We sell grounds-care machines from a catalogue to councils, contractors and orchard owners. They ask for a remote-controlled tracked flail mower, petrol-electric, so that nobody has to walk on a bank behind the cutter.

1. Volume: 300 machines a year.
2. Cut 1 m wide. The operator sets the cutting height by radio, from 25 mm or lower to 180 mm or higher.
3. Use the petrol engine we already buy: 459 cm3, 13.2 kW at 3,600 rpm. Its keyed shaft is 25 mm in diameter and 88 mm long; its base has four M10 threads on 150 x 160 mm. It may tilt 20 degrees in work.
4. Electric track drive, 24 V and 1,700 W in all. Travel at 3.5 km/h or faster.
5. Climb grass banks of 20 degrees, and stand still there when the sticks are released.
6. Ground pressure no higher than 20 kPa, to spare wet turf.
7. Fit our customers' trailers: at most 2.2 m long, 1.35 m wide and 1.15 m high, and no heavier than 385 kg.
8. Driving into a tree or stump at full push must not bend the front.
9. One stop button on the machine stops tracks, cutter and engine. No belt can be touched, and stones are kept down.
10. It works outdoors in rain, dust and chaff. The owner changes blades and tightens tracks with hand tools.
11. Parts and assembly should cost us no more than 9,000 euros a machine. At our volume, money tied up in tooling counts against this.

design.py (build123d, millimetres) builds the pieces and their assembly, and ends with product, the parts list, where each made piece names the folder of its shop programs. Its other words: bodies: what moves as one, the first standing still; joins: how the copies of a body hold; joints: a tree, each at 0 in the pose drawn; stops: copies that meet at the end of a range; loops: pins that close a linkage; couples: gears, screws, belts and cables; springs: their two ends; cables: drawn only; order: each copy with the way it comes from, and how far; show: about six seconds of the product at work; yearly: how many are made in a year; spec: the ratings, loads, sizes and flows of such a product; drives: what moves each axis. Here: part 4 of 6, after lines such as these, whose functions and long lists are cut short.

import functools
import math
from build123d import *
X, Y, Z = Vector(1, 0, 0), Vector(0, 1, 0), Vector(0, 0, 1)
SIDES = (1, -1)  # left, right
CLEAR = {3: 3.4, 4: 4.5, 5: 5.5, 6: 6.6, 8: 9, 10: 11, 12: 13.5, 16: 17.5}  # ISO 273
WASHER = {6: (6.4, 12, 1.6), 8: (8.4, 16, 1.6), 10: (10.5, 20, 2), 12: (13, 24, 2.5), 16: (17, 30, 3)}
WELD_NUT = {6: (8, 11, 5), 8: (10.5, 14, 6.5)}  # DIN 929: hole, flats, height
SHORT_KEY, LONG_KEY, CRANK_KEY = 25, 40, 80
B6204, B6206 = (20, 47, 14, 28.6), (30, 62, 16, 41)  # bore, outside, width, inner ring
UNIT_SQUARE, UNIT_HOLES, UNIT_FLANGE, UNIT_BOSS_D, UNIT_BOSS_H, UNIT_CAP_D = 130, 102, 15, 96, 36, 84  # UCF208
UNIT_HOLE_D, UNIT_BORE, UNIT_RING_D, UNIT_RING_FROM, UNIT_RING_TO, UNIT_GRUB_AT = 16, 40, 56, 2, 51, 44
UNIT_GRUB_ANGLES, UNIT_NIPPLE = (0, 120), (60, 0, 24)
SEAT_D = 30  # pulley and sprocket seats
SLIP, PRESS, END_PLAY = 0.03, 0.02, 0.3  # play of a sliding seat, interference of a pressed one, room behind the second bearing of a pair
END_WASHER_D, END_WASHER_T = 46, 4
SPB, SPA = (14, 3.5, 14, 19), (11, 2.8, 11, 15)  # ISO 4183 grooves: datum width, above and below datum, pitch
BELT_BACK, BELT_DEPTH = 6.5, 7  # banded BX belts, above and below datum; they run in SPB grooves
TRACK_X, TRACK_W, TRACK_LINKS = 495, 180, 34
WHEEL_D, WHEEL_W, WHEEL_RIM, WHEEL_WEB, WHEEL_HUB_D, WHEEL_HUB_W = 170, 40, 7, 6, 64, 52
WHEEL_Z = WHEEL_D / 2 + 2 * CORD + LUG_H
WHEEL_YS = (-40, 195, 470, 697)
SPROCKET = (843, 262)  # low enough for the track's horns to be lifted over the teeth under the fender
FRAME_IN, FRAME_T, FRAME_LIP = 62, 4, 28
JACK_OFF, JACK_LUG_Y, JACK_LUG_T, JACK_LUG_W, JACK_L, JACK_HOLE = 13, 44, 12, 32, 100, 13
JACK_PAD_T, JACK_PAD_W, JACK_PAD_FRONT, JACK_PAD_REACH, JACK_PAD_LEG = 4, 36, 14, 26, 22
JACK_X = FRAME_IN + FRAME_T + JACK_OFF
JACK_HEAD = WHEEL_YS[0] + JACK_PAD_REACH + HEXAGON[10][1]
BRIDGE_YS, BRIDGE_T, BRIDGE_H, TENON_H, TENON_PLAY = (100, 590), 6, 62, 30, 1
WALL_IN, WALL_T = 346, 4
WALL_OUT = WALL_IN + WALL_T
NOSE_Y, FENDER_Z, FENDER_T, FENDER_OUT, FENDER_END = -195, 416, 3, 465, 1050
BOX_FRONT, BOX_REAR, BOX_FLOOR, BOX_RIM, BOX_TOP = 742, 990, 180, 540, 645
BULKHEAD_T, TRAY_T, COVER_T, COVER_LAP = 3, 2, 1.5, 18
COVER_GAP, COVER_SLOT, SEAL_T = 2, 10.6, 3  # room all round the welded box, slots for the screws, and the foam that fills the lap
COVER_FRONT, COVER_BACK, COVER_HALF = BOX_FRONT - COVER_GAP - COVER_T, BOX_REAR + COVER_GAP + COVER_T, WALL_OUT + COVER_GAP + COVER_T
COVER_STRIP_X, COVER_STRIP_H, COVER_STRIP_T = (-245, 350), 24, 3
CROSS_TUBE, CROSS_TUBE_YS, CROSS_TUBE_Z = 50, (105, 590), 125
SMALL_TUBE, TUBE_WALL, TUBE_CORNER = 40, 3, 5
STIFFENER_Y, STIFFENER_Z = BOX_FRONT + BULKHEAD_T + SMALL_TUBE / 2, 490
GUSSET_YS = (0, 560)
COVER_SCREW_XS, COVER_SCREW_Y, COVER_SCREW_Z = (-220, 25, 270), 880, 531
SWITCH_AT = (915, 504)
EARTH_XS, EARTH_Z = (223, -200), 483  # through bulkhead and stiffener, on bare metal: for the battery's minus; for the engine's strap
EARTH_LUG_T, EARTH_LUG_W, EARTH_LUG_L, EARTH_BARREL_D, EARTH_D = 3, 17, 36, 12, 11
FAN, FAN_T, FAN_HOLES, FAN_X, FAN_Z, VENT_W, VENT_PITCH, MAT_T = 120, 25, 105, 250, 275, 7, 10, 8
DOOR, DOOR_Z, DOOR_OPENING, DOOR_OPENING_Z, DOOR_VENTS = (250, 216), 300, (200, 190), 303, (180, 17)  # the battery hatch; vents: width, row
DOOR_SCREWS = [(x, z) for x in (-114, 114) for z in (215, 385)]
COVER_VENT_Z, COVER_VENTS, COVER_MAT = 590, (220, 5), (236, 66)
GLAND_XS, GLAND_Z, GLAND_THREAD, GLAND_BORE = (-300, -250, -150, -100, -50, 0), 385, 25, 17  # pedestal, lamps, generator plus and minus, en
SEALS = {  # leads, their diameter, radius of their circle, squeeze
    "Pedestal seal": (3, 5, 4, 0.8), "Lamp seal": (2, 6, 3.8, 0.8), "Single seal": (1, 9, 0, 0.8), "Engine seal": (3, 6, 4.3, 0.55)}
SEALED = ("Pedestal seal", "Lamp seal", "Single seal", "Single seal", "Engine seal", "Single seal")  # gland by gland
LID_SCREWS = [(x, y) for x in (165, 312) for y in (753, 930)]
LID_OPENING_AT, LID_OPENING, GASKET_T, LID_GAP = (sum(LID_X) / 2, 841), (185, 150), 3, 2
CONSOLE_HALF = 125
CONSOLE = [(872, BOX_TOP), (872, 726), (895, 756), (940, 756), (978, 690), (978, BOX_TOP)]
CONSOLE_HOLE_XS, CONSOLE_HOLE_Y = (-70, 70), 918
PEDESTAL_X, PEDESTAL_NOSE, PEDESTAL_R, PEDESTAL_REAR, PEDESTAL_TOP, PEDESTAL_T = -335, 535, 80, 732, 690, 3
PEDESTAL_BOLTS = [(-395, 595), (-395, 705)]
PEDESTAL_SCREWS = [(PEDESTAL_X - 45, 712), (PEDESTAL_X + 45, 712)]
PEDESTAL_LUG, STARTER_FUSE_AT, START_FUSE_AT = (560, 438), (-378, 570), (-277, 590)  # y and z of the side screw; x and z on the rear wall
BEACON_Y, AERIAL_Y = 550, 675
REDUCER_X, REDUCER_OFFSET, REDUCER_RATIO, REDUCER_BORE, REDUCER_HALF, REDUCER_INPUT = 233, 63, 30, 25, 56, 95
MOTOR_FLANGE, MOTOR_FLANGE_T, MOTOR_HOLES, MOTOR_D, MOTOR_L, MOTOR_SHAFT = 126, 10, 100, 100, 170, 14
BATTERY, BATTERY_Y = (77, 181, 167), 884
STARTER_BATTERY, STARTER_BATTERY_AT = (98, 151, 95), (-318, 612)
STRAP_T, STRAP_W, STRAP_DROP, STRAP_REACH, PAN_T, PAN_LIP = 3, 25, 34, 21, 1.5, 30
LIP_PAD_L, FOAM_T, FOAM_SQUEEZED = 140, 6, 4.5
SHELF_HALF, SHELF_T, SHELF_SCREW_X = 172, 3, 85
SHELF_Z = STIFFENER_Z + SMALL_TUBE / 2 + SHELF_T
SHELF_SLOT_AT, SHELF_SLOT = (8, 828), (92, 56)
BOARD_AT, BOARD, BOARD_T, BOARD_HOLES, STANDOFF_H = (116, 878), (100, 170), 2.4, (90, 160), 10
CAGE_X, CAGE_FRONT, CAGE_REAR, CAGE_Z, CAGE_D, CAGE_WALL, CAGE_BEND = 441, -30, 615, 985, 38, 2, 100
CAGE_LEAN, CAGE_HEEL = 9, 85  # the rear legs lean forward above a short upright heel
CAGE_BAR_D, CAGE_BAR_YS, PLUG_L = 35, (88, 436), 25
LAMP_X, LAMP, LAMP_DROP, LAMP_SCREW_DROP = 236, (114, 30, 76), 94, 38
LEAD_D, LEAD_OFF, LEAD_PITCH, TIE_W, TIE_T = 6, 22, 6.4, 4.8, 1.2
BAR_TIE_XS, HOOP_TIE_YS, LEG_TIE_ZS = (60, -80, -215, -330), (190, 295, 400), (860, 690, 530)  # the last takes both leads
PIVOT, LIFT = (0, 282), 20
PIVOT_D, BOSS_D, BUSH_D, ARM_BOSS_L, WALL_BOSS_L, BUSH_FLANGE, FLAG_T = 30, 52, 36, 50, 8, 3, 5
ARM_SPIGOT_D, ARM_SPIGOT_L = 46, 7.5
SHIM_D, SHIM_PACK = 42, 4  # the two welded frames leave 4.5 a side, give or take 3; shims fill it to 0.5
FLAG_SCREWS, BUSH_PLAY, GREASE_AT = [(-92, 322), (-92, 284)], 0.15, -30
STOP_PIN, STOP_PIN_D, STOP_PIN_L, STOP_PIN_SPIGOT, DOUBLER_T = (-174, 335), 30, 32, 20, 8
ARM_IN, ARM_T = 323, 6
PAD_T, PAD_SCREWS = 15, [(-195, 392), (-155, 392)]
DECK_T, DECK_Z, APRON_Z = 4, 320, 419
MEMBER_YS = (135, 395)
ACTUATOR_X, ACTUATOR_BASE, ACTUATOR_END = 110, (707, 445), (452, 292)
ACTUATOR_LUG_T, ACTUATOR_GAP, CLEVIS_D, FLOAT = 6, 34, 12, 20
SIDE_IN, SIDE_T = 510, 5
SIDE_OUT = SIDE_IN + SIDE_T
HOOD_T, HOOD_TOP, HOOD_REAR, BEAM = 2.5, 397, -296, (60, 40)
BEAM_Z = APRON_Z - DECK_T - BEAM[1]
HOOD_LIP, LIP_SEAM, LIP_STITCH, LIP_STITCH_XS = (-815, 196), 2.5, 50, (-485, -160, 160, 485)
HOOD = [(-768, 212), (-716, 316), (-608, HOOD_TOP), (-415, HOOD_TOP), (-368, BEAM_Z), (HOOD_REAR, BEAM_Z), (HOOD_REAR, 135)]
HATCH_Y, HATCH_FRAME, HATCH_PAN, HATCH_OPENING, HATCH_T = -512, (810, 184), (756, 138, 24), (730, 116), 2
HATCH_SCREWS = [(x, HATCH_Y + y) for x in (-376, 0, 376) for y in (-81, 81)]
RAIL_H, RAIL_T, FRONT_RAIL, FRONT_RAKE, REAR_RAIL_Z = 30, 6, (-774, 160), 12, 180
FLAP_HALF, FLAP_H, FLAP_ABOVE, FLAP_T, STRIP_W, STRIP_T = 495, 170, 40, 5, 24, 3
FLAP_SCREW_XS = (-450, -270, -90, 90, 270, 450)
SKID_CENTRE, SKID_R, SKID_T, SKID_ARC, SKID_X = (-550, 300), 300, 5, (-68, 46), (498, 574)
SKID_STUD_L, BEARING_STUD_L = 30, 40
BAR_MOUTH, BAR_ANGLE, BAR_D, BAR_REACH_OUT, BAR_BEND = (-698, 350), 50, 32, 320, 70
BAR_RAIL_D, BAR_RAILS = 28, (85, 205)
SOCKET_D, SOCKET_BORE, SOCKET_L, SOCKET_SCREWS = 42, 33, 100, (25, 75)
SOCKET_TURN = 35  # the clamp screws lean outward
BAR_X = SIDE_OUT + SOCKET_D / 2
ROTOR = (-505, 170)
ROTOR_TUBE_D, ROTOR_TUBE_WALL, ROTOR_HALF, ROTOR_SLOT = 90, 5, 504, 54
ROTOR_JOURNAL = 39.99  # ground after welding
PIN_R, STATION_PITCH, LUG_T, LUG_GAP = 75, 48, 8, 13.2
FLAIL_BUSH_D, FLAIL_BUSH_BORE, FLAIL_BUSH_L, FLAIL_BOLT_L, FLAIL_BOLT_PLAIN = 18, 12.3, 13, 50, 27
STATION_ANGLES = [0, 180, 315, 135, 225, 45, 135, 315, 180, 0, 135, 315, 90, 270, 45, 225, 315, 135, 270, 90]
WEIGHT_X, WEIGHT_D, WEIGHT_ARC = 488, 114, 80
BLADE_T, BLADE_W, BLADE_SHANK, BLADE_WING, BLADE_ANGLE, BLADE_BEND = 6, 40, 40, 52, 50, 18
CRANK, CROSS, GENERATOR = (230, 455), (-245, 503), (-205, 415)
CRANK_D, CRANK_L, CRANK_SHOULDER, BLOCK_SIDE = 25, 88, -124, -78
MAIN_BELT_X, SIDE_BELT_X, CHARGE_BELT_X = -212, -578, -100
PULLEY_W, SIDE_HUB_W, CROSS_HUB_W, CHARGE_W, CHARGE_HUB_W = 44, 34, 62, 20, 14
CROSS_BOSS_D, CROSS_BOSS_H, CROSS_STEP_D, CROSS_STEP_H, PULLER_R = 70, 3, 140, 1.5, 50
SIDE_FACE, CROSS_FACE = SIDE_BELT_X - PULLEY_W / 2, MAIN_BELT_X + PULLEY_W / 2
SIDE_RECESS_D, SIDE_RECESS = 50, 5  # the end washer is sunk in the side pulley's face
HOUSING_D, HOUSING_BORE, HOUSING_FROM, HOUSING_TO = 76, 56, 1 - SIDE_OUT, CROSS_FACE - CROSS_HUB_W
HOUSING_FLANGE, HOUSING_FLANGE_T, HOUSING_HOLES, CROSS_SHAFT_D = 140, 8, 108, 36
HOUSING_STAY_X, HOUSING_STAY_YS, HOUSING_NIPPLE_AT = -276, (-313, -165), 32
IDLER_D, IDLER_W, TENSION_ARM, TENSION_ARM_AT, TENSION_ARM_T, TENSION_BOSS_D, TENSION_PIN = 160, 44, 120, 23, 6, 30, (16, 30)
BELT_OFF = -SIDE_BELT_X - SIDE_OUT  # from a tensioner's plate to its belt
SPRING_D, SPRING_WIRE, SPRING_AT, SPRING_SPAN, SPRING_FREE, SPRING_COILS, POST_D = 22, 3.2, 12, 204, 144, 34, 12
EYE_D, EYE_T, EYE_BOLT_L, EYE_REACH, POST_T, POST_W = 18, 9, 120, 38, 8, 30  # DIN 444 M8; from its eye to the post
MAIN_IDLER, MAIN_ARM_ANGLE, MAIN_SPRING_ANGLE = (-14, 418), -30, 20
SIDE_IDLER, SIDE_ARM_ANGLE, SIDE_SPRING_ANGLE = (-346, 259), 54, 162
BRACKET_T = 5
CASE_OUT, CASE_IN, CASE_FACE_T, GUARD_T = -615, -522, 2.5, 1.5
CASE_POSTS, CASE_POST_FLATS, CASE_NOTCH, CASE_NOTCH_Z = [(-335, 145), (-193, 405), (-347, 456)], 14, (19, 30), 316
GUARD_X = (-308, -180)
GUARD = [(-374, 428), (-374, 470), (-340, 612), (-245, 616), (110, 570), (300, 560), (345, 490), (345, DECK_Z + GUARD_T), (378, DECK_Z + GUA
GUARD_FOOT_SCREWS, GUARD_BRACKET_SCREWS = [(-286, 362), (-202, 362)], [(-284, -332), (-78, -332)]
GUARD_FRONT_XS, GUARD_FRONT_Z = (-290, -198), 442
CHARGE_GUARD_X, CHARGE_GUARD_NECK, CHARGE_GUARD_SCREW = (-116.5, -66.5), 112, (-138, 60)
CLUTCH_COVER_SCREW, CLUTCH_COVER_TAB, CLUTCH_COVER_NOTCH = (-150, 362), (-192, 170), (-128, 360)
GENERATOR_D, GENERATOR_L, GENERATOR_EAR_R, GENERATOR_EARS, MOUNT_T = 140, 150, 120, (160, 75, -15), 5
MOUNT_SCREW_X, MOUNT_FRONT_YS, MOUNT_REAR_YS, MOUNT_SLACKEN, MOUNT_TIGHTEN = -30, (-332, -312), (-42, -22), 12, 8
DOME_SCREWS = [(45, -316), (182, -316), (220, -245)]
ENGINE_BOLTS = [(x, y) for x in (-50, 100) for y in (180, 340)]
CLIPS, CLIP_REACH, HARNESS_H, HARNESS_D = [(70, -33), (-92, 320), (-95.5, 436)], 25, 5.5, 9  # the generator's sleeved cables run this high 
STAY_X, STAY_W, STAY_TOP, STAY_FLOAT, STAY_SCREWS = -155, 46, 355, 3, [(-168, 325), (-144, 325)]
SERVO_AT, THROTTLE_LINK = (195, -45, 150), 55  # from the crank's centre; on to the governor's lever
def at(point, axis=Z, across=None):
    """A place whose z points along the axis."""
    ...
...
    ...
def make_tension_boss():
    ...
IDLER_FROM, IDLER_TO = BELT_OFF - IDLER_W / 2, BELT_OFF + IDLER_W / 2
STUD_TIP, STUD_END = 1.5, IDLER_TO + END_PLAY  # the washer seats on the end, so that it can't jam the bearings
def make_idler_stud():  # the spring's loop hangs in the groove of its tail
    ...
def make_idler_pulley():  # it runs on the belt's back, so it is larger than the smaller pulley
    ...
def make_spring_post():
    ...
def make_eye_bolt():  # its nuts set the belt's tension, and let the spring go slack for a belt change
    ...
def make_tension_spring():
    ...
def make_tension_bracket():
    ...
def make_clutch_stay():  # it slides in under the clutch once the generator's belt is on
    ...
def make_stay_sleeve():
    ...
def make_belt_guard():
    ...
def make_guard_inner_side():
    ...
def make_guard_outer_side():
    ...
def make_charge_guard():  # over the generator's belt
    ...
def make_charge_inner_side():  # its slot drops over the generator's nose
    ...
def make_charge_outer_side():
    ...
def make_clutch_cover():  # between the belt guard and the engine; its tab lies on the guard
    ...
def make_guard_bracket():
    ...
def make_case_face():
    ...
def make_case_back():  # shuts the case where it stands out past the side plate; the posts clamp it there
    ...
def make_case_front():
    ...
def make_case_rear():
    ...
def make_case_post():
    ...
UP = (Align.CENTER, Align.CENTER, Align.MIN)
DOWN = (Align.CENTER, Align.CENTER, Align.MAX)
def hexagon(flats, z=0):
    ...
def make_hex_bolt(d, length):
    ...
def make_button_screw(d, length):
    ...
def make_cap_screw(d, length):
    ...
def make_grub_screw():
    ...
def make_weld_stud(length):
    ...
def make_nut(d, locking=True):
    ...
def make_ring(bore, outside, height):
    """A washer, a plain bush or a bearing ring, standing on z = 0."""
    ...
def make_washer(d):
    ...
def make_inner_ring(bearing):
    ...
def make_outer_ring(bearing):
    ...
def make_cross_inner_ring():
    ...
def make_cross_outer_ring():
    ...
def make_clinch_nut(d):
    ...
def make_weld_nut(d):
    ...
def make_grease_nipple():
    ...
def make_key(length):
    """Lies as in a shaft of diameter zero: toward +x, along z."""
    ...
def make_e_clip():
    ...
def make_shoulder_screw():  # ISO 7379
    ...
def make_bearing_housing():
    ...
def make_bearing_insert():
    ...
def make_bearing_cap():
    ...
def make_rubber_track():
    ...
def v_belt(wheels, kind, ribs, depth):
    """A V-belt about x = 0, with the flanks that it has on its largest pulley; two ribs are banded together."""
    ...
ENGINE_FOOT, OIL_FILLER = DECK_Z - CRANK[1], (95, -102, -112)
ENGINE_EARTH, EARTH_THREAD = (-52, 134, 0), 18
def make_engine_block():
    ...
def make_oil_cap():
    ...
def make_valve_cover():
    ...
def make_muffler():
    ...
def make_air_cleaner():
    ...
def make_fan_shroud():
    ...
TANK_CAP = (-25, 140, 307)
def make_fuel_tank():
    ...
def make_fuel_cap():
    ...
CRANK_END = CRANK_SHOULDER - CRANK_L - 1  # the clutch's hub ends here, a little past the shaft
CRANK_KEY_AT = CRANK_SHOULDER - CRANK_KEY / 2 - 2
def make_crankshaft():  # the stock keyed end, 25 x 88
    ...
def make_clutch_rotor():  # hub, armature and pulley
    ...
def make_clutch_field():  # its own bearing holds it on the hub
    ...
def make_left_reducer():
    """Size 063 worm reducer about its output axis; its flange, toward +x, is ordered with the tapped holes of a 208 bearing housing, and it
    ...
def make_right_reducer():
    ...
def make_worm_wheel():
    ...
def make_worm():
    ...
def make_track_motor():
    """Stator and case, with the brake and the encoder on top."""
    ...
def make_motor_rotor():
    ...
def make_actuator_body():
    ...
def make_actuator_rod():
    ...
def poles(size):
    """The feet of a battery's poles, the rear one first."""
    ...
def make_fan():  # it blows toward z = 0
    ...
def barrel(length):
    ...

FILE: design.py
def make_isolator():
    with BuildPart() as part:
        revolve(half_section([*barrel(56), (17, 0), (17, 12, 2), (0, 12)]))
        with Locations((0, 0, 12)):
            Box(44, 10, 18, align=UP)
    return part.part


def make_key_switch():
    with BuildPart() as part:
        revolve(half_section([*barrel(36), (15, 0), (14, 10, 1), (0, 10)]))
        with Locations((0, 0, 10)):
            Box(22, 3, 22, align=UP)
    return part.part


def make_voltmeter():
    with BuildPart() as part:
        revolve(half_section([*barrel(36), (15, 0), (15, 12, 2), (0, 12)]))
    return part.part


def make_cable_gland():
    with BuildPart() as part:
        extrude(hexagon(GLAND_THREAD + 5), amount=6)
        revolve(half_section([(0, -10), (GLAND_THREAD / 2, -10), (GLAND_THREAD / 2, 6), (14, 6), (14, 26, 4), (0, 26)]))
        Cylinder(GLAND_BORE / 2, 60, mode=Mode.SUBTRACT)
    return part.part


def seal_holes(count, radius):
    return [polar((0, 0), radius, 360 * k / count + 90 * (count % 2)) for k in range(count)]


def make_gland_seal(count, d, radius, squeeze):  # the gland's cap squeezes it onto each lead
    with BuildPart() as part:
        with BuildSketch(Plane.XY.offset(10)):
            Circle(GLAND_BORE / 2 + squeeze)
            with Locations(*seal_holes(count, radius)):
                Circle(d / 2, mode=Mode.SUBTRACT)
        extrude(amount=14)
    return part.part


def make_earth_lug():  # its barrel points to +x
    r, half = EARTH_BARREL_D / 2, EARTH_LUG_W / 2
    with BuildPart() as part:
        with BuildSketch():
            add(outline([(-half, -half, half - 1), (EARTH_LUG_L / 2, -half, 3), (EARTH_LUG_L / 2, half, 3), (-half, half, half - 1)]))
            Circle(WASHER[8][0] / 2, mode=Mode.SUBTRACT)
        extrude(amount=EARTH_LUG_T)
        with Locations(at((EARTH_LUG_L, 0, r + 0.5), X)):
            Cylinder(r, EARTH_LUG_L - 14, align=DOWN)
    return part.part


def make_cable_tie(d, leads):  # round a tube on the x axis and the lamp leads that lie toward +y
    wheels = [((0, 0), d / 2), *(((LEAD_OFF, LEAD_PITCH * k), LEAD_D / 2) for k in range(1 - leads, 1))]
    with BuildPart() as part:
        extrude(Plane.YZ * Face(belt_line(wheels, TIE_T)), amount=TIE_W / 2, both=True)
        extrude(Plane.YZ * Face(belt_line(wheels)), amount=TIE_W, both=True, mode=Mode.SUBTRACT)
    return part.part


def make_grommet(d, t):  # for a sheet that lies from z = 0 to t
    r, lip, rim = d / 2, 1.8, d / 2 + 1.4
    with BuildPart() as part:
        revolve(half_section([(r - 4, -lip, 0.5), (rim, -lip, 1), (rim, 0), (r, 0), (r, t), (rim, t), (rim, t + lip, 1), (r - 4, t + lip, 0.5)]))
    return part.part


def make_slot_trim():
    w, length = SHELF_SLOT
    with BuildPart() as part:
        for grow, z0, z1 in ((1.4, -SHELF_T - 1.5, -SHELF_T), (0, -SHELF_T, 0), (1.4, 0, 1.5)):
            with BuildSketch(Plane.XY.offset(z0)):
                RectangleRounded(w + 2 * grow, length + 2 * grow, 10 + grow)
                RectangleRounded(w - 3, length - 3, 8.5, mode=Mode.SUBTRACT)
            extrude(amount=z1 - z0)
    return part.part


def make_cable_clip(half):  # its screw stands toward +x
    top = HARNESS_H + HARNESS_D / 2 + 0.5
    with BuildPart() as part:
        with BuildSketch(Plane.XZ):
            add(strip([(-half, 0), (-half, top), (half, top), (half, 0), (CLIP_REACH + 7, 0)], 1, 1))
        extrude(amount=6, both=True)
        with Locations((CLIP_REACH, 0, 0)):
            Cylinder(CLEAR[6] / 2, 4, mode=Mode.SUBTRACT)
    return part.part


def make_work_lamp():
    w, depth, h = LAMP
    with BuildPart() as part:
        with BuildSketch(Plane.XZ):
            RectangleRounded(w, h, 12)
        extrude(amount=depth / 2, both=True)
        with BuildSketch(Plane.XZ.offset(depth / 2)):
            RectangleRounded(w - 16, h - 16, 6)
        extrude(amount=-5, mode=Mode.SUBTRACT)
        with Locations(*((x, depth / 2, 0) for x in range(-36, 37, 12))):  # cooling fins
            Box(6, 12, 2 * h, mode=Mode.SUBTRACT)
    return part.part


def make_lamp_lens():
    w, depth, h = LAMP
    with BuildPart() as part:
        with BuildSketch(Plane.XZ.offset(depth / 2 - 5)):
            RectangleRounded(w - 16, h - 16, 6)
        extrude(amount=4)
        with Locations(*(at((19 * i, 1 - depth / 2, 19 * j), Y) for i in range(-2, 3) for j in (-1, 0, 1))):  # reflector cups
            Cone(8.5, 4, 3, align=UP, mode=Mode.SUBTRACT)
    return part.part


def make_lamp_stirrup():
    top, eye = LAMP[2] / 2, LAMP_DROP - LAMP_SCREW_DROP
    with BuildPart() as part:
        add(block((-24, 24), (-12, 8), (top, top + 7)))
        with BuildSketch(Plane.XZ.offset(-2)):
            add(outline([(-24, top), (24, top), (12, eye + 11, 6), (-12, eye + 11, 6)]))
        extrude(amount=-6)
        with Locations(at((0, 0, eye), Y)):
            Cylinder(4, 30, mode=Mode.SUBTRACT)
    return part.part


def make_tube_clamp():
    with BuildPart() as part:
        with BuildSketch(Plane.YZ):
            Circle(CAGE_BAR_D / 2 + 1.2)
            add(outline([(-2, 0), (2, 0), (2, -LAMP_SCREW_DROP - 8.5), (-2, -LAMP_SCREW_DROP - 8.5)]))
            Circle(CAGE_BAR_D / 2, mode=Mode.SUBTRACT)
        extrude(amount=8, both=True)
        with Locations(at((0, 0, -LAMP_SCREW_DROP), Y)):
            Cylinder(4.2, 10, mode=Mode.SUBTRACT)
    return part.part


def make_beacon_base():
    with BuildPart() as part:
        revolve(half_section([(0, -18), (5, -18, 0.6), (5, 0), (54, 0), (58, 24), (0, 24)]))
    return part.part

def make_beacon_dome():
    with BuildPart() as part:
        revolve(Plane.XZ * outline([(0, 24), (66, 24), (66, 34), (60, 38), (50, 122, 26), (0, 128)]))
    return part.part


def make_aerial():
    with BuildPart() as part:
        revolve(half_section([(0, -18), (5, -18, 0.6), (5, 0), (14, 0), (12, 18), (6, 24), (6, 62), (17, 66), (19, 102, 5), (0, 102)]))
    return part.part


# ---------------------------------------------------------------- places

def both(x, y, z):
    """The same place on the left and on the right, z pointing outward and x up."""
    return [at((s * x, y, z), X * s, Z) for s in SIDES]


def plates(inner, t):
    """Places for a plate that is extruded toward +x, on the left and on the right."""
    return [Pos(inner, 0, 0), Pos(-inner - t, 0, 0)]


def raised(places, z):
    return [p * Pos(0, 0, z) for p in places]


def behind(places, grip):
    """The far side of a stack, facing away."""
    return [p * Pos(0, 0, -grip) * Rot(180, 0, 0) for p in places]


def on_washer(places, d):
    return raised(places, WASHER[d][2])


def every(table):
    return [place for places in table.values() for place in places]


def tensioner(x, way, pivot, idler):
    return at((x, *pivot), way, Vector(0, idler[0] - pivot[0], idler[1] - pivot[1]))


WHEELS = [at((s * TRACK_X, y, WHEEL_Z), X * s, Z) for s in SIDES for y in WHEEL_YS]
WHEEL_BEARINGS = [p * Pos(0, 0, z) for p in WHEELS for z in (-WHEEL_HUB_W / 2, WHEEL_HUB_W / 2 - B6204[2])]
WHEEL_ENDS = [p * Rot(turn, 0, 0) for p in WHEELS for turn in (180, 0)]  # inner, outer
IDLER_ENDS = [k for k in range(1, len(WHEEL_ENDS) + 1) if (k - 1) % (2 * len(WHEEL_YS)) < 2]
AXLE_SEATS = raised(WHEEL_ENDS, FRAME_IN + FRAME_T)
JACKS = [at((s * (TRACK_X + e * JACK_X), 0, WHEEL_Z), Y, X * (s * e)) for s in SIDES for e in (-1, 1)]
JACK_PADS = [at(AXLE_SEATS[k - 1].position, Plane(AXLE_SEATS[k - 1]).z_dir, Y) for k in IDLER_ENDS]
TOOTH = Vector(0, *polar((0, 0), 1, wraps(TRACK_WHEELS)[0][2]))
DRIVES = [at((0, *SPROCKET), X * s, TOOTH) for s in SIDES]
MOTORS = [Pos(s * REDUCER_X, SPROCKET[0] + REDUCER_OFFSET, SPROCKET[1] + REDUCER_INPUT) for s in SIDES]
MOTOR_SEATS = [p * Pos(x, y, MOTOR_FLANGE_T) for p in MOTORS for x, y in square((0, 0), MOTOR_HOLES)]
UNITS = both(SIDE_OUT, *ROTOR) + both(WALL_OUT, *SPROCKET)
INSERTS = UNITS[:2] + [at((s * WALL_OUT, *SPROCKET), X * s, Y) for s in SIDES]
JOURNALS = [ROTOR_JOURNAL] * 2 + [UNIT_BORE - SLIP] * 2
SET_SCREWS = [p * Rot(0, 0, a) * at((d / 2 + 8, 0, UNIT_GRUB_AT), X) for p, d in zip(INSERTS, JOURNALS) for a in UNIT_GRUB_ANGLES]
ROTOR_BOLTS = [at((s * SIDE_IN, *p), X * -s) for s in SIDES for p in square(ROTOR, UNIT_HOLES)]
REDUCER_BOLTS = [at((s * (WALL_OUT + UNIT_FLANGE), *p), X * s) for s in SIDES for p in square(SPROCKET, UNIT_HOLES)]
SKID_SEATS = [at((s * SIDE_IN, *p), X * -s) for s in SIDES for p in SKID_BOLTS]
HOUSING_SEATS = [at((HOUSING_FLANGE_T - SIDE_IN, *p), X) for p in square(CROSS, HOUSING_HOLES)] + [at((HOUSING_STAY_X - HOUSING_FLANGE_T, *p), -X) for p in HOUSING_STAY_BOLTS]
HOUSING_NUTS = behind(HOUSING_SEATS[:4], HOUSING_FLANGE_T + SIDE_T) + behind(HOUSING_SEATS[4:], 2 * HOUSING_FLANGE_T)
ROTOR_AXIS, CROSS_AXIS, CRANK_AXIS = (at((0, *p), X, Z) for p in (ROTOR, CROSS, CRANK))
STATIONS = [ROTOR_AXIS * Rot(0, 0, a) * Pos(PIN_R, 0, STATION_PITCH * ((len(STATION_ANGLES) - 1) / 2 - k)) for k, a in enumerate(STATION_ANGLES)]
BLADES = [p * Rot(turn, 0, 0) * Pos(BLADE_SHANK, 0, 0.15) * Rot(0, -BLADE_ANGLE, 0) for p in STATIONS for turn in (0, 180)]
FLAIL_SEATS = behind(STATIONS[:-1], LUG_GAP / 2 + LUG_T) + raised(STATIONS[-1:], LUG_GAP / 2 + LUG_T)  # both end bolts draw out toward the middle
FLAIL_NUTS = behind(FLAIL_SEATS, LUG_GAP + 2 * LUG_T)
WEIGHTS = [ROTOR_AXIS * Rot(0, 0, a + turn) * Pos(0, 0, s * WEIGHT_X) for s, a in zip(SIDES, (STATION_ANGLES[0], STATION_ANGLES[-1])) for turn in (90, 270)]
SHAFT_ENDS = [*(p * Pos(0, 0, DRIVE_SHAFT[3] + 1) for p in DRIVES), *behind(DRIVES, 1 - DRIVE_SHAFT[0]),
              *(at((SIDE_FACE + SIDE_RECESS, *p), -X) for p in (ROTOR, CROSS)), at((CROSS_FACE + CROSS_BOSS_H, *CROSS), X), at((CRANK_END, *CRANK), -X)]
TENSIONERS = [tensioner(MAIN_BELT_X - BELT_OFF, X, MAIN_ARM_PIVOT, MAIN_IDLER), tensioner(-SIDE_OUT, -X, SIDE_ARM_PIVOT, SIDE_IDLER)]
IDLERS = [p * Pos(TENSION_ARM, 0, 0) for p in TENSIONERS]
IDLER_BEARINGS = [p * Pos(0, 0, z) for p in IDLERS for z in (IDLER_FROM, IDLER_TO - B6204[2])]
SPRING_WAYS = [Vector(0, *polar((0, 0), 1, a)) for a in (MAIN_SPRING_ANGLE, SIDE_SPRING_ANGLE)]
SPRING_FEET = [p.position + way * (POST_D / 2) for p, way in zip(raised(IDLERS, SPRING_AT), SPRING_WAYS)]
EYES = [at(p.position + way * SPRING_SPAN, way, Plane(p).z_dir) for p, way in zip(raised(IDLERS, SPRING_AT), SPRING_WAYS)]
EYE_NUTS = [p for eye in EYES for p in (*behind([eye], -EYE_REACH), *raised([eye], EYE_REACH + POST_T))]
POSTS = [at((-SIDE_OUT - GUARD_T, *p), -X) for p in CASE_POSTS]
CROSS_BEARINGS = [CROSS_AXIS * Pos(0, 0, z) for z in (HOUSING_FROM, HOUSING_TO - B6206[2])]
ENGINE = Pos(0, *CRANK)
SERVO = ENGINE * Pos(*SERVO_AT)
THROTTLE = SERVO * Pos(0, THROTTLE_LINK, 0)
BAR_WAY = Vector(0, *polar((0, 0), 1, 180 - BAR_ANGLE))
BAR = Location(Plane((0, *BAR_MOUTH), x_dir=-X, z_dir=BAR_WAY))
SOCKETS = [BAR * Pos(-s * BAR_X, 0, 0) * Rot(0, 0, 180 - s * SOCKET_TURN) for s in SIDES]
BAR_CLAMPS = [p * at((0, 0, -s), Y) for p in SOCKETS for s in SOCKET_SCREWS]
FLAPS = [at((0, *FRONT_RAIL), (0, *polar((0, 0), -1, FRONT_RAKE)), X), at((0, HOOD_REAR, REAR_RAIL_Z), Y, -X)]
FLAP_SEATS = [p * Pos(x, 0, FLAP_T + STRIP_T) for p in FLAPS for x in FLAP_SCREW_XS]
CLEVISES = [at((ACTUATOR_X + CLEVIS_GRIP / 2, *p), X, Y) for p in (ACTUATOR_BASE, ACTUATOR_END)]
LUG_XS = [ACTUATOR_X + s * (ACTUATOR_GAP + ACTUATOR_LUG_T) / 2 for s in SIDES]
CAGE_FEET = [Pos(s * CAGE_X, y, FENDER_Z) for s in SIDES for y in (CAGE_FRONT, CAGE_REAR)]
LAMPS = [Pos(s * LAMP_X, CAGE_BAR_YS[0], CAGE_Z - LAMP_DROP) for s in SIDES]
FLAG_SEATS = [at((s * (WALL_OUT + FLAG_T), *p), X * s) for s in SIDES for p in FLAG_SCREWS]
MOUNT_SEATS = [Pos(MOUNT_SCREW_X, y, z + MOUNT_T) for ys, z in ((MOUNT_FRONT_YS, APRON_Z), (MOUNT_REAR_YS, DECK_Z)) for y in ys]
GUARD_SEATS = [*(Pos(*p, APRON_Z + PEDESTAL_T + t) for p, t in zip(GUARD_BRACKET_SCREWS, (0, GUARD_T))), *(Pos(*p, DECK_Z + GUARD_T) for p in GUARD_FOOT_SCREWS),
               *(Pos(*p, APRON_Z + GUARD_T) for p in DOME_SCREWS), *(at((CASE_OUT, *p), -X) for p in CASE_POSTS)]
GENERATOR_SEATS = [at((0, *p), X) for p in GENERATOR_BOLTS]
ENGINE_SEATS = [at((*p, DECK_Z - DECK_T), -Z) for p in ENGINE_BOLTS]
PEDESTAL_SEATS = [Pos(*p, FENDER_Z + PEDESTAL_T) for p in PEDESTAL_BOLTS]
CLIP_SEATS = [Pos(x, y, DECK_Z) * Rot(0, 0, 180 * (x < 0)) for x, y in CLIPS]
LID_SEATS = [Pos(*p, BOX_TOP) for p in LID_SCREWS]
BOX_SEATS = [*(at((x, COVER_FRONT - COVER_STRIP_T, COVER_SCREW_Z), -Y) for x in COVER_SCREW_XS), *both(COVER_HALF, COVER_SCREW_Y, COVER_SCREW_Z)]
COVER_SEATS = {"lid": raised(LID_SEATS, LID_GAP + FENDER_T),
               "pedestal": [*(Pos(*p, PEDESTAL_TOP) for p in PEDESTAL_SCREWS), at((PEDESTAL_X - PEDESTAL_R, *PEDESTAL_LUG), -X)],
               "guard": [at((x, GUARD[0][0], GUARD_FRONT_Z), -Y) for x in GUARD_FRONT_XS],
               "clips": [Pos(*p, DECK_Z + 1) for p in CLIP_SCREWS],
               "charge": [Pos(*CHARGE_GUARD_SCREW, DECK_Z + GUARD_T)],
               "clutch": [Pos(*CLUTCH_COVER_SCREW, DECK_Z + GUARD_T), *raised([TAB_SEAT], GUARD_T)],
               "hatch": [at((x, BOX_REAR + TRAY_T, z), Y) for x, z in DOOR_SCREWS]}
FAN_SEATS = [at((x, BOX_REAR, z), Y) for x, z in FAN_SCREWS]
SHELF_SEATS = [*(Pos(s * SHELF_SCREW_X, STIFFENER_Y, SHELF_Z) for s in SIDES), *(at((s * SHELF_SCREW_X, BOX_REAR, SHELF_Z - 22), Y) for s in SIDES)]
UNIT_SEATS = {"Electronics shelf-1": [Pos(*p, SHELF_Z + 3) for p in SHELF_SCREWS], "Pedestal base-1": [at((x, PEDESTAL_REAR - PEDESTAL_T - 3, z), -Y) for x, z in STARTER_FUSE_SCREWS]}
PIVOT_PINS = [p * Rot(0, 0, 180) for p in both(WALL_OUT, *PIVOT)]
NIPPLES = raised(PIVOT_PINS, PIN_END) + [p * at(UNIT_NIPPLE, X) for p in UNITS] + [Pos(HOUSING_FROM + HOUSING_NIPPLE_AT, CROSS[0], CROSS[1] + HOUSING_D / 2)]
SWITCHES = both(WALL_OUT, *SWITCH_AT)
DIALS = [Pos(x, CONSOLE_HOLE_Y, CONSOLE[2][1]) for x in CONSOLE_HOLE_XS]
GLANDS = [at((x, BOX_FRONT, GLAND_Z), -Y, X) for x in GLAND_XS]
EARTH_LUGS = [at((EARTH_XS[0], STIFFENER_Y + SMALL_TUBE / 2, EARTH_Z), Y, -Z), at((EARTH_XS[1], BOX_FRONT, EARTH_Z), -Y, -Z), ENGINE * at(ENGINE_EARTH, Y, -Z),
              ENGINE * at(ENGINE_EARTH, Y, Z) * Pos(0, 0, EARTH_LUG_T) * Rot(0, 0, -25)]
EARTH_BOLTS = [at((x, BOX_FRONT - t, EARTH_Z), -Y) for x, t in zip(EARTH_XS, (0, EARTH_LUG_T))]
EARTH_NUTS = behind(EARTH_BOLTS, BULKHEAD_T + SMALL_TUBE + EARTH_LUG_T)
LEG_WAY = Vector(0, *polar((0, 0), 1, CAGE_LEAN - 90))  # down the cage's rear leg
BAR_TIES = [Pos(x, CAGE_BAR_YS[0], CAGE_Z) for x in BAR_TIE_XS]
*HOOP_TIES, LEG_TIE = [*(at((-CAGE_X, y, CAGE_Z), -X, Y) for y in HOOP_TIE_YS), *(at((-CAGE_X, y_at(*HOOP[2:4], z - FENDER_Z), z), -X, LEG_WAY) for z in LEG_TIE_ZS)]
MASTS = [Pos(PEDESTAL_X, y, PEDESTAL_TOP) for y in (BEACON_Y, AERIAL_Y)]
BATTERY_BAY, STARTER_BAY = Pos(0, BATTERY_Y, BOX_FLOOR + TRAY_T + PAN_T), Pos(*STARTER_BATTERY_AT, FENDER_Z + PEDESTAL_T + PAN_T)
BATTERY_TOP, STARTER_TOP = BATTERY_BAY.position.Z + BATTERY[2], STARTER_BAY.position.Z + STARTER_BATTERY[2]
BATTERIES = [BATTERY_BAY * Rot(0, 0, turn) * Pos(BATTERY[0] / 2, 0, 0) for turn in (0, 180)]
BOOTS = [bay * Pos(p) for bay in BATTERIES for p in poles(BATTERY)] + [STARTER_BAY * Pos(p) for p in poles(STARTER_BATTERY)]
PILLARS = [*(BATTERY_BAY * Pos(s * BATTERY_BOLT_X, 0, 0) for s in SIDES), *(STARTER_BAY * Pos(0, s * STARTER_BOLT_Y, 0) for s in SIDES)]
STRAPS = [Pos(0, BATTERY_Y, BATTERY_TOP + FOAM_SQUEEZED), Pos(*STARTER_BATTERY_AT, STARTER_TOP + FOAM_SQUEEZED) * Rot(0, 0, 90)]
PANS = [BATTERY_BAY, STARTER_BAY * Rot(0, 0, 90)]
LIP_PADS = {host: [pan * at((0, s * (width / 2 + FOAM_SQUEEZED), PAN_LIP / 2), Y * s, X) for s in SIDES]
            for host, pan, width in zip(("Battery pan-1", "Starter battery pan-1"), PANS, (BATTERY[1], STARTER_BATTERY[0]))}

# Nuts that stay in a sheet, by the piece that carries them
M5_CLINCHES = {host: behind(seats, 3 + SHELF_T) for host, seats in UNIT_SEATS.items()}
M6_CLINCHES = {"Hood-1": [at((*p, HOOD_TOP - HOOD_T), -Z) for p in HATCH_SCREWS], "Box cover-1": behind(LID_SEATS, COVER_T),
               "Box tray-1": behind(PILLARS[:2], PAN_T + TRAY_T) + behind(COVER_SEATS["hatch"], 2 * TRAY_T), "Electronics shelf-1": behind(SHELF_SEATS[2:], TRAY_T + SHELF_T)}
M6_WELDED = {"Bulkhead-1": behind(BOX_SEATS[:3], COVER_STRIP_T + COVER_T + COVER_GAP + BULKHEAD_T),
             **{f"Chassis wall-{n}": behind([seat], COVER_T + COVER_GAP + WALL_T) for n, seat in enumerate(BOX_SEATS[3:], 1)},
             "Pedestal base-1": behind(COVER_SEATS["pedestal"], COVER_T + PEDESTAL_T) + behind(PILLARS[2:], PAN_T + PEDESTAL_T),
             "Guard bracket-1": behind(COVER_SEATS["guard"], GUARD_T + PEDESTAL_T), "Belt guard-1": behind([TAB_SEAT], GUARD_T),
             "Deck-1": behind(COVER_SEATS["clips"], 1 + DECK_T) + behind(COVER_SEATS["charge"] + COVER_SEATS["clutch"][:1], GUARD_T + DECK_T)}
M8_WELDED = {"Deck-1": [at((*p, z - DECK_T), -Z, Y) for places, z in ((APRON_SCREWS, APRON_Z), (DECK_SCREWS, DECK_Z)) for p in places],
             **{f"Bar socket-{n}": raised(BAR_CLAMPS[2 * n - 2:2 * n], SOCKET_D / 2) for n in (1, 2)}}
RIVET_NUTS = {"Bulkhead stiffener-1": raised(SHELF_SEATS[:2], -SHELF_T), "Flap beam-1": [FLAPS[0] * Pos(x, 0, 0) for x in FLAP_SCREW_XS]}
BOARD_Z = SHELF_Z - SHELF_T + STANDOFF_H
BOARD_POSTS = [Pos(BOARD_AT[0] + x, BOARD_AT[1] + y, 0) for x, y in BOARD_SCREWS]


def copies(piece, places):
    return [place * piece for place in places]


def sealed(name):
    return copies(make_gland_seal(*SEALS[name]), [gland for gland, seal in zip(GLANDS, SEALED) if seal == name])


if __name__ == "__main__":
    assembly = Compound(children=[
        *copies(make_chassis_wall(), plates(WALL_IN, WALL_T)),  # Chassis wall
        *copies(make_fender(), [Pos(0, 0, FENDER_Z - FENDER_T / 2) * Rot(0, turn, 0) for turn in (0, 180)]),  # Fender
        *copies(make_fender_gusset(), [Pos(s * WALL_OUT, y, FENDER_Z - FENDER_T) * Rot(0, 0, 90 - 90 * s) for s in SIDES for y in GUSSET_YS]),  # Fender gusset
        Location() * make_rear_step(),  # Rear step-1
        *copies(make_cross_tube(), [Pos(0, y, CROSS_TUBE_Z) for y in CROSS_TUBE_YS]),  # Cross tube
        Location() * make_belly_plate(),  # Belly plate-1
        Pos(0, BOX_FRONT, 0) * make_bulkhead(),  # Bulkhead-1
        Pos(0, STIFFENER_Y, STIFFENER_Z) * make_bulkhead_stiffener(),  # Bulkhead stiffener-1
        Location() * make_box_tray(),  # Box tray-1
        Pos(0, BOX_REAR, 0) * make_battery_hatch(),  # Battery hatch-1
        Pos(0, BOX_REAR, DOOR_OPENING_Z) * make_hatch_filter(),  # Hatch filter-1
        *copies(make_fan(), [at((s * FAN_X, BOX_REAR - TRAY_T, FAN_Z), -Y, X) for s in SIDES]),  # Fan
        *copies(make_button_screw(4, 12), FAN_SEATS),  # Fan screw, nylon patch
        *copies(make_stop_pin(), both(WALL_IN - DOUBLER_T, *STOP_PIN)),  # Stop pin
        *copies(make_stop_doubler(), plates(WALL_IN - DOUBLER_T, DOUBLER_T)),  # Stop doubler
        *copies(make_wall_boss(), both(WALL_IN - WALL_BOSS_L, *PIVOT)),  # Wall boss
        *copies(make_base_lug(), [Pos(x, 0, 0) for x in LUG_XS]),  # Base lug
        Location() * make_box_cover(),  # Box cover-1
        Location() * make_cover_strip(),  # Cover strip-1
        Location() * make_cover_seal(),  # Cover seal-1
        Pos(0, COVER_BACK, COVER_VENT_Z) * make_vent_hood(),  # Vent hood-1
        Pos(0, COVER_BACK - COVER_T, COVER_VENT_Z) * make_cover_filter(),  # Cover filter-1
        Pos(0, 0, BOX_TOP + LID_GAP) * make_service_lid(),  # Service lid-1
        Pos(0, 0, BOX_TOP + LID_GAP) * make_lid_gasket(),  # Lid gasket-1
        *copies(make_ring(*WASHER[6][:2], LID_GAP), LID_SEATS),  # Lid washer
        *copies(make_weld_nut(6), every(M6_WELDED)),  # Weld nut M6
        *copies(make_weld_nut(8), every(M8_WELDED)),  # Weld nut M8
        Location() * make_console(),  # Console-1
        *copies(make_console_cheek(), plates(CONSOLE_HALF, COVER_T)),  # Console cheek
        Location() * make_transmitter_holder(),  # Transmitter holder-1
        Location() * make_pedestal_base(),  # Pedestal base-1
        Location() * make_pedestal_shell(),  # Pedestal shell-1
        Pos(0, 0, PEDESTAL_TOP) * make_pedestal_top(),  # Pedestal top-1
        *copies(make_cage_hoop(), [Pos(s * CAGE_X, 0, FENDER_Z) * Rot(0, 0, 90) for s in SIDES]),  # Cage hoop
        *copies(make_cage_bar(), [Pos(0, y, CAGE_Z) * Rot(90, 0, 0) for y in CAGE_BAR_YS]),  # Cage bar
        *copies(make_cage_plug(), CAGE_FEET),  # Cage plug
        *copies(make_washer(12), behind(CAGE_FEET, FENDER_T)),  # Cage washer
        *copies(make_hex_bolt(12, 30), on_washer(behind(CAGE_FEET, FENDER_T), 12)),  # Cage bolt, thread lock
        # tracks
        *copies(make_track_plate_left(), [Pos(s * TRACK_X + FRAME_IN + FRAME_T, 0, 0) for s in SIDES]),  # Track plate left
        *copies(make_track_plate_right(), [Pos(s * TRACK_X - FRAME_IN - FRAME_T, 0, 0) for s in SIDES]),  # Track plate right
        *copies(make_track_bridge(), [Pos(s * TRACK_X, y, WHEEL_Z) * Rot(0, 0, 90 - 90 * s) for s in SIDES for y in BRIDGE_YS]),  # Track bridge
        *copies(make_jack_lug(), raised(JACKS, JACK_LUG_Y)),  # Jack lug
        *copies(make_hex_bolt(10, JACK_L), behind(JACKS, -JACK_HEAD)),  # Jack screw
        *copies(make_nut(10, False), raised(JACKS, JACK_LUG_Y + JACK_LUG_T)),  # Jack lock nut
        *copies(make_track_wheel(), WHEELS),  # Track wheel
        *copies(make_wheel_axle(), WHEELS),  # Wheel axle
        *copies(make_inner_ring(B6204), WHEEL_BEARINGS),  # Wheel bearing inner ring
        *copies(make_outer_ring(B6204), WHEEL_BEARINGS),  # Wheel bearing outer ring
        *copies(make_axle_spacer(), raised(WHEEL_ENDS, WHEEL_HUB_W / 2)),  # Axle spacer
        *copies(make_washer(16), [p for k, p in enumerate(AXLE_SEATS, 1) if k not in IDLER_ENDS]),  # Axle washer
        *copies(make_jack_pad(), JACK_PADS),  # Jack pad
        *copies(make_nut(16), [p * Pos(0, 0, JACK_PAD_T if k in IDLER_ENDS else WASHER[16][2]) for k, p in enumerate(AXLE_SEATS, 1)]),  # Axle nut
        *copies(make_sprocket(), raised(DRIVES, TRACK_X)),  # Sprocket
        *copies(make_sprocket_hub(), raised(DRIVES, TRACK_X)),  # Sprocket hub
        *copies(make_drive_shaft(), DRIVES),  # Drive shaft
        *copies(make_key(LONG_KEY), [p * Pos(d / 2, 0, z) for p in DRIVES for d, z in DRIVE_KEYS]),  # Drive key
        *copies(make_rubber_track(), [Pos(s * TRACK_X, 0, 0) for s in SIDES]),  # Rubber track
        Pos(REDUCER_X, *SPROCKET) * make_left_reducer(),  # Left reducer-1
        Pos(-REDUCER_X, *SPROCKET) * make_right_reducer(),  # Right reducer-1
        *copies(make_worm_wheel(), raised(DRIVES, REDUCER_X)),  # Worm wheel
        *copies(make_worm(), MOTORS),  # Worm
        *copies(make_track_motor(), MOTORS),  # Track motor stator
        *copies(make_motor_rotor(), MOTORS),  # Track motor rotor
        *copies(make_cap_screw(8, 20), MOTOR_SEATS),  # Motor screw, thread lock
        *copies(make_bearing_housing(), UNITS),  # Flange bearing housing
        *copies(make_bearing_insert(), INSERTS),  # Flange bearing insert
        *copies(make_grub_screw(), SET_SCREWS),  # Bearing set screw
        UNITS[0] * Pos(0, 0, UNIT_BOSS_H) * make_bearing_cap(),  # Bearing cap-1
        *copies(make_washer(12), REDUCER_BOLTS),  # Reducer washer
        *copies(make_hex_bolt(12, 40), on_washer(REDUCER_BOLTS, 12)),  # Reducer bolt, thread lock
        *copies(make_end_washer(), SHAFT_ENDS),  # End washer
        *copies(make_button_screw(10, 25), raised(SHAFT_ENDS, END_WASHER_T)),  # End screw, thread lock
        # cradle and lift
        Location() * make_deck(),  # Deck-1
        *copies(make_lift_arm(), plates(ARM_IN, ARM_T)),  # Lift arm
        *copies(make_deck_member(), [Pos(0, y, DECK_Z - DECK_T - SMALL_TUBE / 2) for y in MEMBER_YS]),  # Deck member
        *copies(make_guide_pad(), plates(ARM_IN + ARM_T, PAD_T)),  # Guide pad
        *copies(make_button_screw(6, 20), [at((s * ARM_IN, *p), X * -s) for s in SIDES for p in PAD_SCREWS]),  # Pad screw
        *copies(make_arm_boss(), both(ARM_IN + ARM_SPIGOT_L, *PIVOT)),  # Arm boss

        *copies(make_pivot_bush(), both(ARM_IN + ARM_SPIGOT_L, *PIVOT)),  # Pivot bush
        *copies(make_ring(PIVOT_D, SHIM_D, SHIM_PACK), both(WALL_IN - WALL_BOSS_L - SHIM_PACK, *PIVOT)),  # Pivot shims
        *copies(make_pivot_pin(), PIVOT_PINS),  # Pivot pin
        *copies(make_grease_nipple(), NIPPLES),  # Grease nipple
        *copies(make_pin_flag(), plates(WALL_OUT, FLAG_T)),  # Pin flag
        *copies(make_hex_bolt(8, 20), FLAG_SEATS),  # Flag screw, thread lock
        *copies(make_tail_lug(), [Pos(x, 0, 0) for x in LUG_XS]),  # Tail lug
        at((ACTUATOR_X, *ACTUATOR_BASE), ACTUATOR_WAY, X) * make_actuator_body(),  # Lift actuator-1
        at((ACTUATOR_X, *ACTUATOR_END), -ACTUATOR_WAY, X) * make_actuator_rod(),  # Actuator rod-1
        *copies(make_clevis_pin(), CLEVISES),  # Clevis pin
        *copies(make_e_clip(), raised(CLEVISES, -CLEVIS_GROOVE[0] - 1.25)),  # Clevis clip
        # head
        Location() * make_hood(),  # Hood-1
        at((0, *HOOD_LIP), X.cross(Vector(0, *HOOD[0]) - Vector(0, *HOOD_LIP)), X) * make_hood_lip(),  # Hood lip-1
        Pos(0, BEAM_Y, BEAM_Z + BEAM[1] / 2) * make_head_beam(),  # Head beam-1
        Pos(SIDE_IN, 0, 0) * make_left_side_plate(),  # Left side plate-1
        Pos(-SIDE_OUT, 0, 0) * make_right_side_plate(),  # Right side plate-1
        Pos(0, HATCH_Y, HOOD_TOP) * make_hatch_frame(),  # Hatch frame-1
        Pos(0, HATCH_Y, HOOD_TOP + HATCH_T) * make_hatch_pan(),  # Hatch pan-1
        *copies(make_cap_screw(6, 12), [Pos(*p, HOOD_TOP + HATCH_T) for p in HATCH_SCREWS]),  # Hatch screw, thread lock
        *copies(make_clinch_nut(6), every(M6_CLINCHES)),  # Clinch nut
        FLAPS[0] * Pos(0, 0, -SMALL_TUBE / 2) * make_flap_beam(),  # Flap beam-1
        FLAPS[1] * Pos(0, 0, -HOOD_T - RAIL_T) * make_flap_rail(),  # Flap rail-1
        *copies(make_rubber_flap(), FLAPS),  # Rubber flap
        *copies(make_flap_strip(), raised(FLAPS, FLAP_T)),  # Flap strip
        *copies(make_button_screw(6, 16), FLAP_SEATS),  # Flap screw, nylon patch
        *copies(make_skid_shoe(), [Pos(s * sum(SKID_X) / 2, 0, 0) for s in SIDES]),  # Skid shoe
        *copies(make_skid_plate(), plates(SIDE_OUT, SKID_T)),  # Skid plate
        *copies(make_weld_stud(SKID_STUD_L), SKID_SEATS),  # Skid bolt
        *copies(make_washer(12), behind(SKID_SEATS, SIDE_T + SKID_T)),  # Skid washer
        *copies(make_nut(12), on_washer(behind(SKID_SEATS, SIDE_T + SKID_T), 12)),  # Skid nut
        *copies(make_bar_socket(), SOCKETS),  # Bar socket
        *copies(make_socket_floor(), raised(SOCKETS, -SOCKET_L)),  # Socket floor
        BAR * Pos(0, 0, -SOCKET_L) * make_push_bar(),  # Push bar-1
        *copies(make_push_bar_rail(), [BAR * Pos(0, 0, s) for s in BAR_RAILS]),  # Push bar rail
        *copies(make_hex_bolt(8, 35), raised(BAR_CLAMPS, BAR_D / 2 + 35)),  # Bar clamp screw
        *copies(make_nut(8, False), raised(BAR_CLAMPS, SOCKET_D / 2 + WELD_NUT[8][2])),  # Bar lock nut
        # rotor
        ROTOR_AXIS * make_rotor_tube(),  # Rotor tube-1
        both(ROTOR_HALF, *ROTOR)[0] * make_plain_stub(),  # Plain stub-1
        both(ROTOR_HALF, *ROTOR)[1] * make_drive_stub(),  # Drive stub-1
        *copies(make_wrap_disc(), both(ROTOR_HALF, *ROTOR)),  # Wrap disc
        *copies(make_balance_weight(), WEIGHTS),  # Balance weight
        *copies(make_flail_lug(), [p * Pos(0, 0, s * (LUG_GAP + LUG_T) / 2) for p in STATIONS for s in SIDES]),  # Flail lug
        *copies(make_flail_bush(), STATIONS),  # Flail bush
        *copies(make_flail_blade(), BLADES),  # Flail blade
        *copies(make_hex_bolt(12, FLAIL_BOLT_L), FLAIL_SEATS),  # Flail bolt
        *copies(make_nut(12), FLAIL_NUTS),  # Flail nut
        *copies(make_weld_stud(BEARING_STUD_L), ROTOR_BOLTS),  # Bearing bolt
        *copies(make_washer(12), behind(ROTOR_BOLTS, SIDE_T + UNIT_FLANGE)),  # Bearing washer
        *copies(make_nut(12), on_washer(behind(ROTOR_BOLTS, SIDE_T + UNIT_FLANGE), 12)),  # Bearing nut
        # belt drives
        CROSS_AXIS * Pos(0, 0, HOUSING_FROM) * make_shaft_housing(),  # Shaft housing-1
        *copies(make_housing_flange(), [CROSS_AXIS * Pos(0, 0, x) for x in (-SIDE_IN, HOUSING_STAY_X)]),  # Housing flange
        Pos(HOUSING_STAY_X, 0, 0) * make_housing_stay(),  # Housing stay-1
        *copies(make_washer(12), HOUSING_SEATS),  # Housing washer
        *copies(make_hex_bolt(12, 35), on_washer(HOUSING_SEATS, 12)),  # Housing bolt
        *copies(make_nut(12), HOUSING_NUTS),  # Housing nut
        CROSS_AXIS * make_cross_shaft(),  # Cross shaft-1
        *copies(make_cross_inner_ring(), CROSS_BEARINGS),  # Cross bearing inner ring
        *copies(make_cross_outer_ring(), CROSS_BEARINGS),  # Cross bearing outer ring
        CROSS_AXIS * Pos(0, 0, SIDE_FACE + SIDE_HUB_W) * make_pulley_spacer(),  # Pulley spacer-1
        *copies(make_side_pulley(), raised([ROTOR_AXIS, CROSS_AXIS], SIDE_FACE)),  # Side pulley
        at((CROSS_FACE, *CROSS), -X, Z) * make_cross_pulley(),  # Cross pulley-1
        *copies(make_key(SHORT_KEY), [ROTOR_AXIS * Pos(SEAT_D / 2, 0, -ROTOR_HALF - STUB_KEY_AT), *(CROSS_AXIS * Pos(SEAT_D / 2, 0, z) for z in CROSS_KEYS)]),  # Pulley key
        at((CRANK_SHOULDER, *CRANK), -X, Z) * make_charge_pulley(),  # Charge pulley-1
        Pos(MAIN_BELT_X, 0, 0) * v_belt(MAIN_WHEELS, SPB, 2, BELT_DEPTH),  # Main belt-1
        Pos(SIDE_BELT_X, 0, 0) * v_belt(SIDE_WHEELS, SPB, 2, BELT_DEPTH),  # Side belt-1
        Pos(CHARGE_BELT_X, 0, 0) * v_belt(CHARGE_WHEELS, SPA, 1, 7),  # Charge belt-1
        Pos(MAIN_BELT_X - BELT_OFF, 0, 0) * make_tension_bracket(),  # Tension bracket-1
        *copies(make_tension_arm(), raised(TENSIONERS, TENSION_ARM_AT)),  # Tension arm
        *copies(make_tension_boss(), TENSIONERS),  # Tension boss
        *copies(make_ring(TENSION_PIN[0] + 0.02, TENSION_PIN[0] + 2 + PRESS, 25), raised(TENSIONERS, 2.5)),  # Tension bush
        *copies(make_shoulder_screw(), TENSIONERS),  # Tension pivot screw
        *copies(make_nut(12), behind(TENSIONERS, BRACKET_T)),  # Tension pivot nut
        *copies(make_idler_stud(), IDLERS),  # Idler stud
        *copies(make_idler_pulley(), raised(IDLERS, BELT_OFF)),  # Idler pulley
        *copies(make_inner_ring(B6204), IDLER_BEARINGS),  # Idler bearing inner ring
        *copies(make_outer_ring(B6204), IDLER_BEARINGS),  # Idler bearing outer ring
        *copies(make_ring(8.4, 24, 2), raised(IDLERS, STUD_END)),  # Idler washer
        *copies(make_button_screw(8, 16), raised(IDLERS, STUD_END + 2)),  # Idler screw, thread lock
        *copies(make_spring_post(), raised(EYES, EYE_REACH)),  # Spring post
        *copies(make_eye_bolt(), EYES),  # Eye bolt
        *copies(make_nut(8, False), EYE_NUTS),  # Eye bolt nut
        *copies(make_tension_spring(), [at(p, way) for p, way in zip(SPRING_FEET, SPRING_WAYS)]),  # Tension spring
        Pos(CASE_OUT, 0, 0) * make_case_face(),  # Case face-1
        Pos(CASE_OUT + CASE_FACE_T, 0, 0) * make_case_front(),  # Case front-1
        Pos(CASE_OUT + CASE_FACE_T, 0, 0) * make_case_rear(),  # Case rear-1
        Pos(-SIDE_OUT, 0, 0) * make_case_back(),  # Case back-1
        *copies(make_case_post(), POSTS),  # Case post
        *copies(make_hex_bolt(8, 20), behind(POSTS, GUARD_T + SIDE_T)),  # Post screw, thread lock
        Location() * make_belt_guard(),  # Belt guard-1
        Pos(GUARD_X[1], 0, 0) * make_guard_inner_side(),  # Guard inner side-1
        Pos(GUARD_X[0], 0, 0) * make_guard_outer_side(),  # Guard outer side-1
        Location() * make_guard_bracket(),  # Guard bracket-1
        Location() * make_charge_guard(),  # Charge guard-1
        Pos(CHARGE_GUARD_X[1], 0, 0) * make_charge_inner_side(),  # Charge inner side-1
        Pos(CHARGE_GUARD_X[0], 0, 0) * make_charge_outer_side(),  # Charge outer side-1
        Location() * make_clutch_cover(),  # Clutch cover-1
        *copies(make_washer(8), GUARD_SEATS),  # Guard washer
        *copies(make_hex_bolt(8, 16), on_washer(GUARD_SEATS, 8)),  # Guard screw, thread lock
        # engine and generator
        ENGINE * make_engine_block(),  # Engine block-1
        ENGINE * make_valve_cover(),  # Engine valve cover-1
        ENGINE * make_muffler(),  # Engine muffler-1
        ENGINE * make_air_cleaner(),  # Engine air cleaner-1
        ENGINE * make_fan_shroud(),  # Engine fan shroud-1
        ENGINE * make_fuel_tank(),  # Engine fuel tank-1
        ENGINE * Pos(*TANK_CAP) * make_fuel_cap(),  # Engine fuel cap-1
        ENGINE * at(OIL_FILLER, (1, -1, 0)) * Pos(0, 0, 42) * make_oil_cap(),  # Engine oil cap-1
        CRANK_AXIS * make_crankshaft(),  # Crankshaft-1
        CRANK_AXIS * Pos(CRANK_D / 2, 0, CRANK_KEY_AT) * make_key(CRANK_KEY),  # Crank key-1
        CRANK_AXIS * make_clutch_rotor(),  # Clutch pulley-1
        ENGINE * make_clutch_field(),  # Clutch field-1
        Location() * make_clutch_stay(),  # Clutch stay-1
        Pos(STAY_X, CRANK[0], STAY_TOP) * make_stay_sleeve(),  # Stay sleeve-1
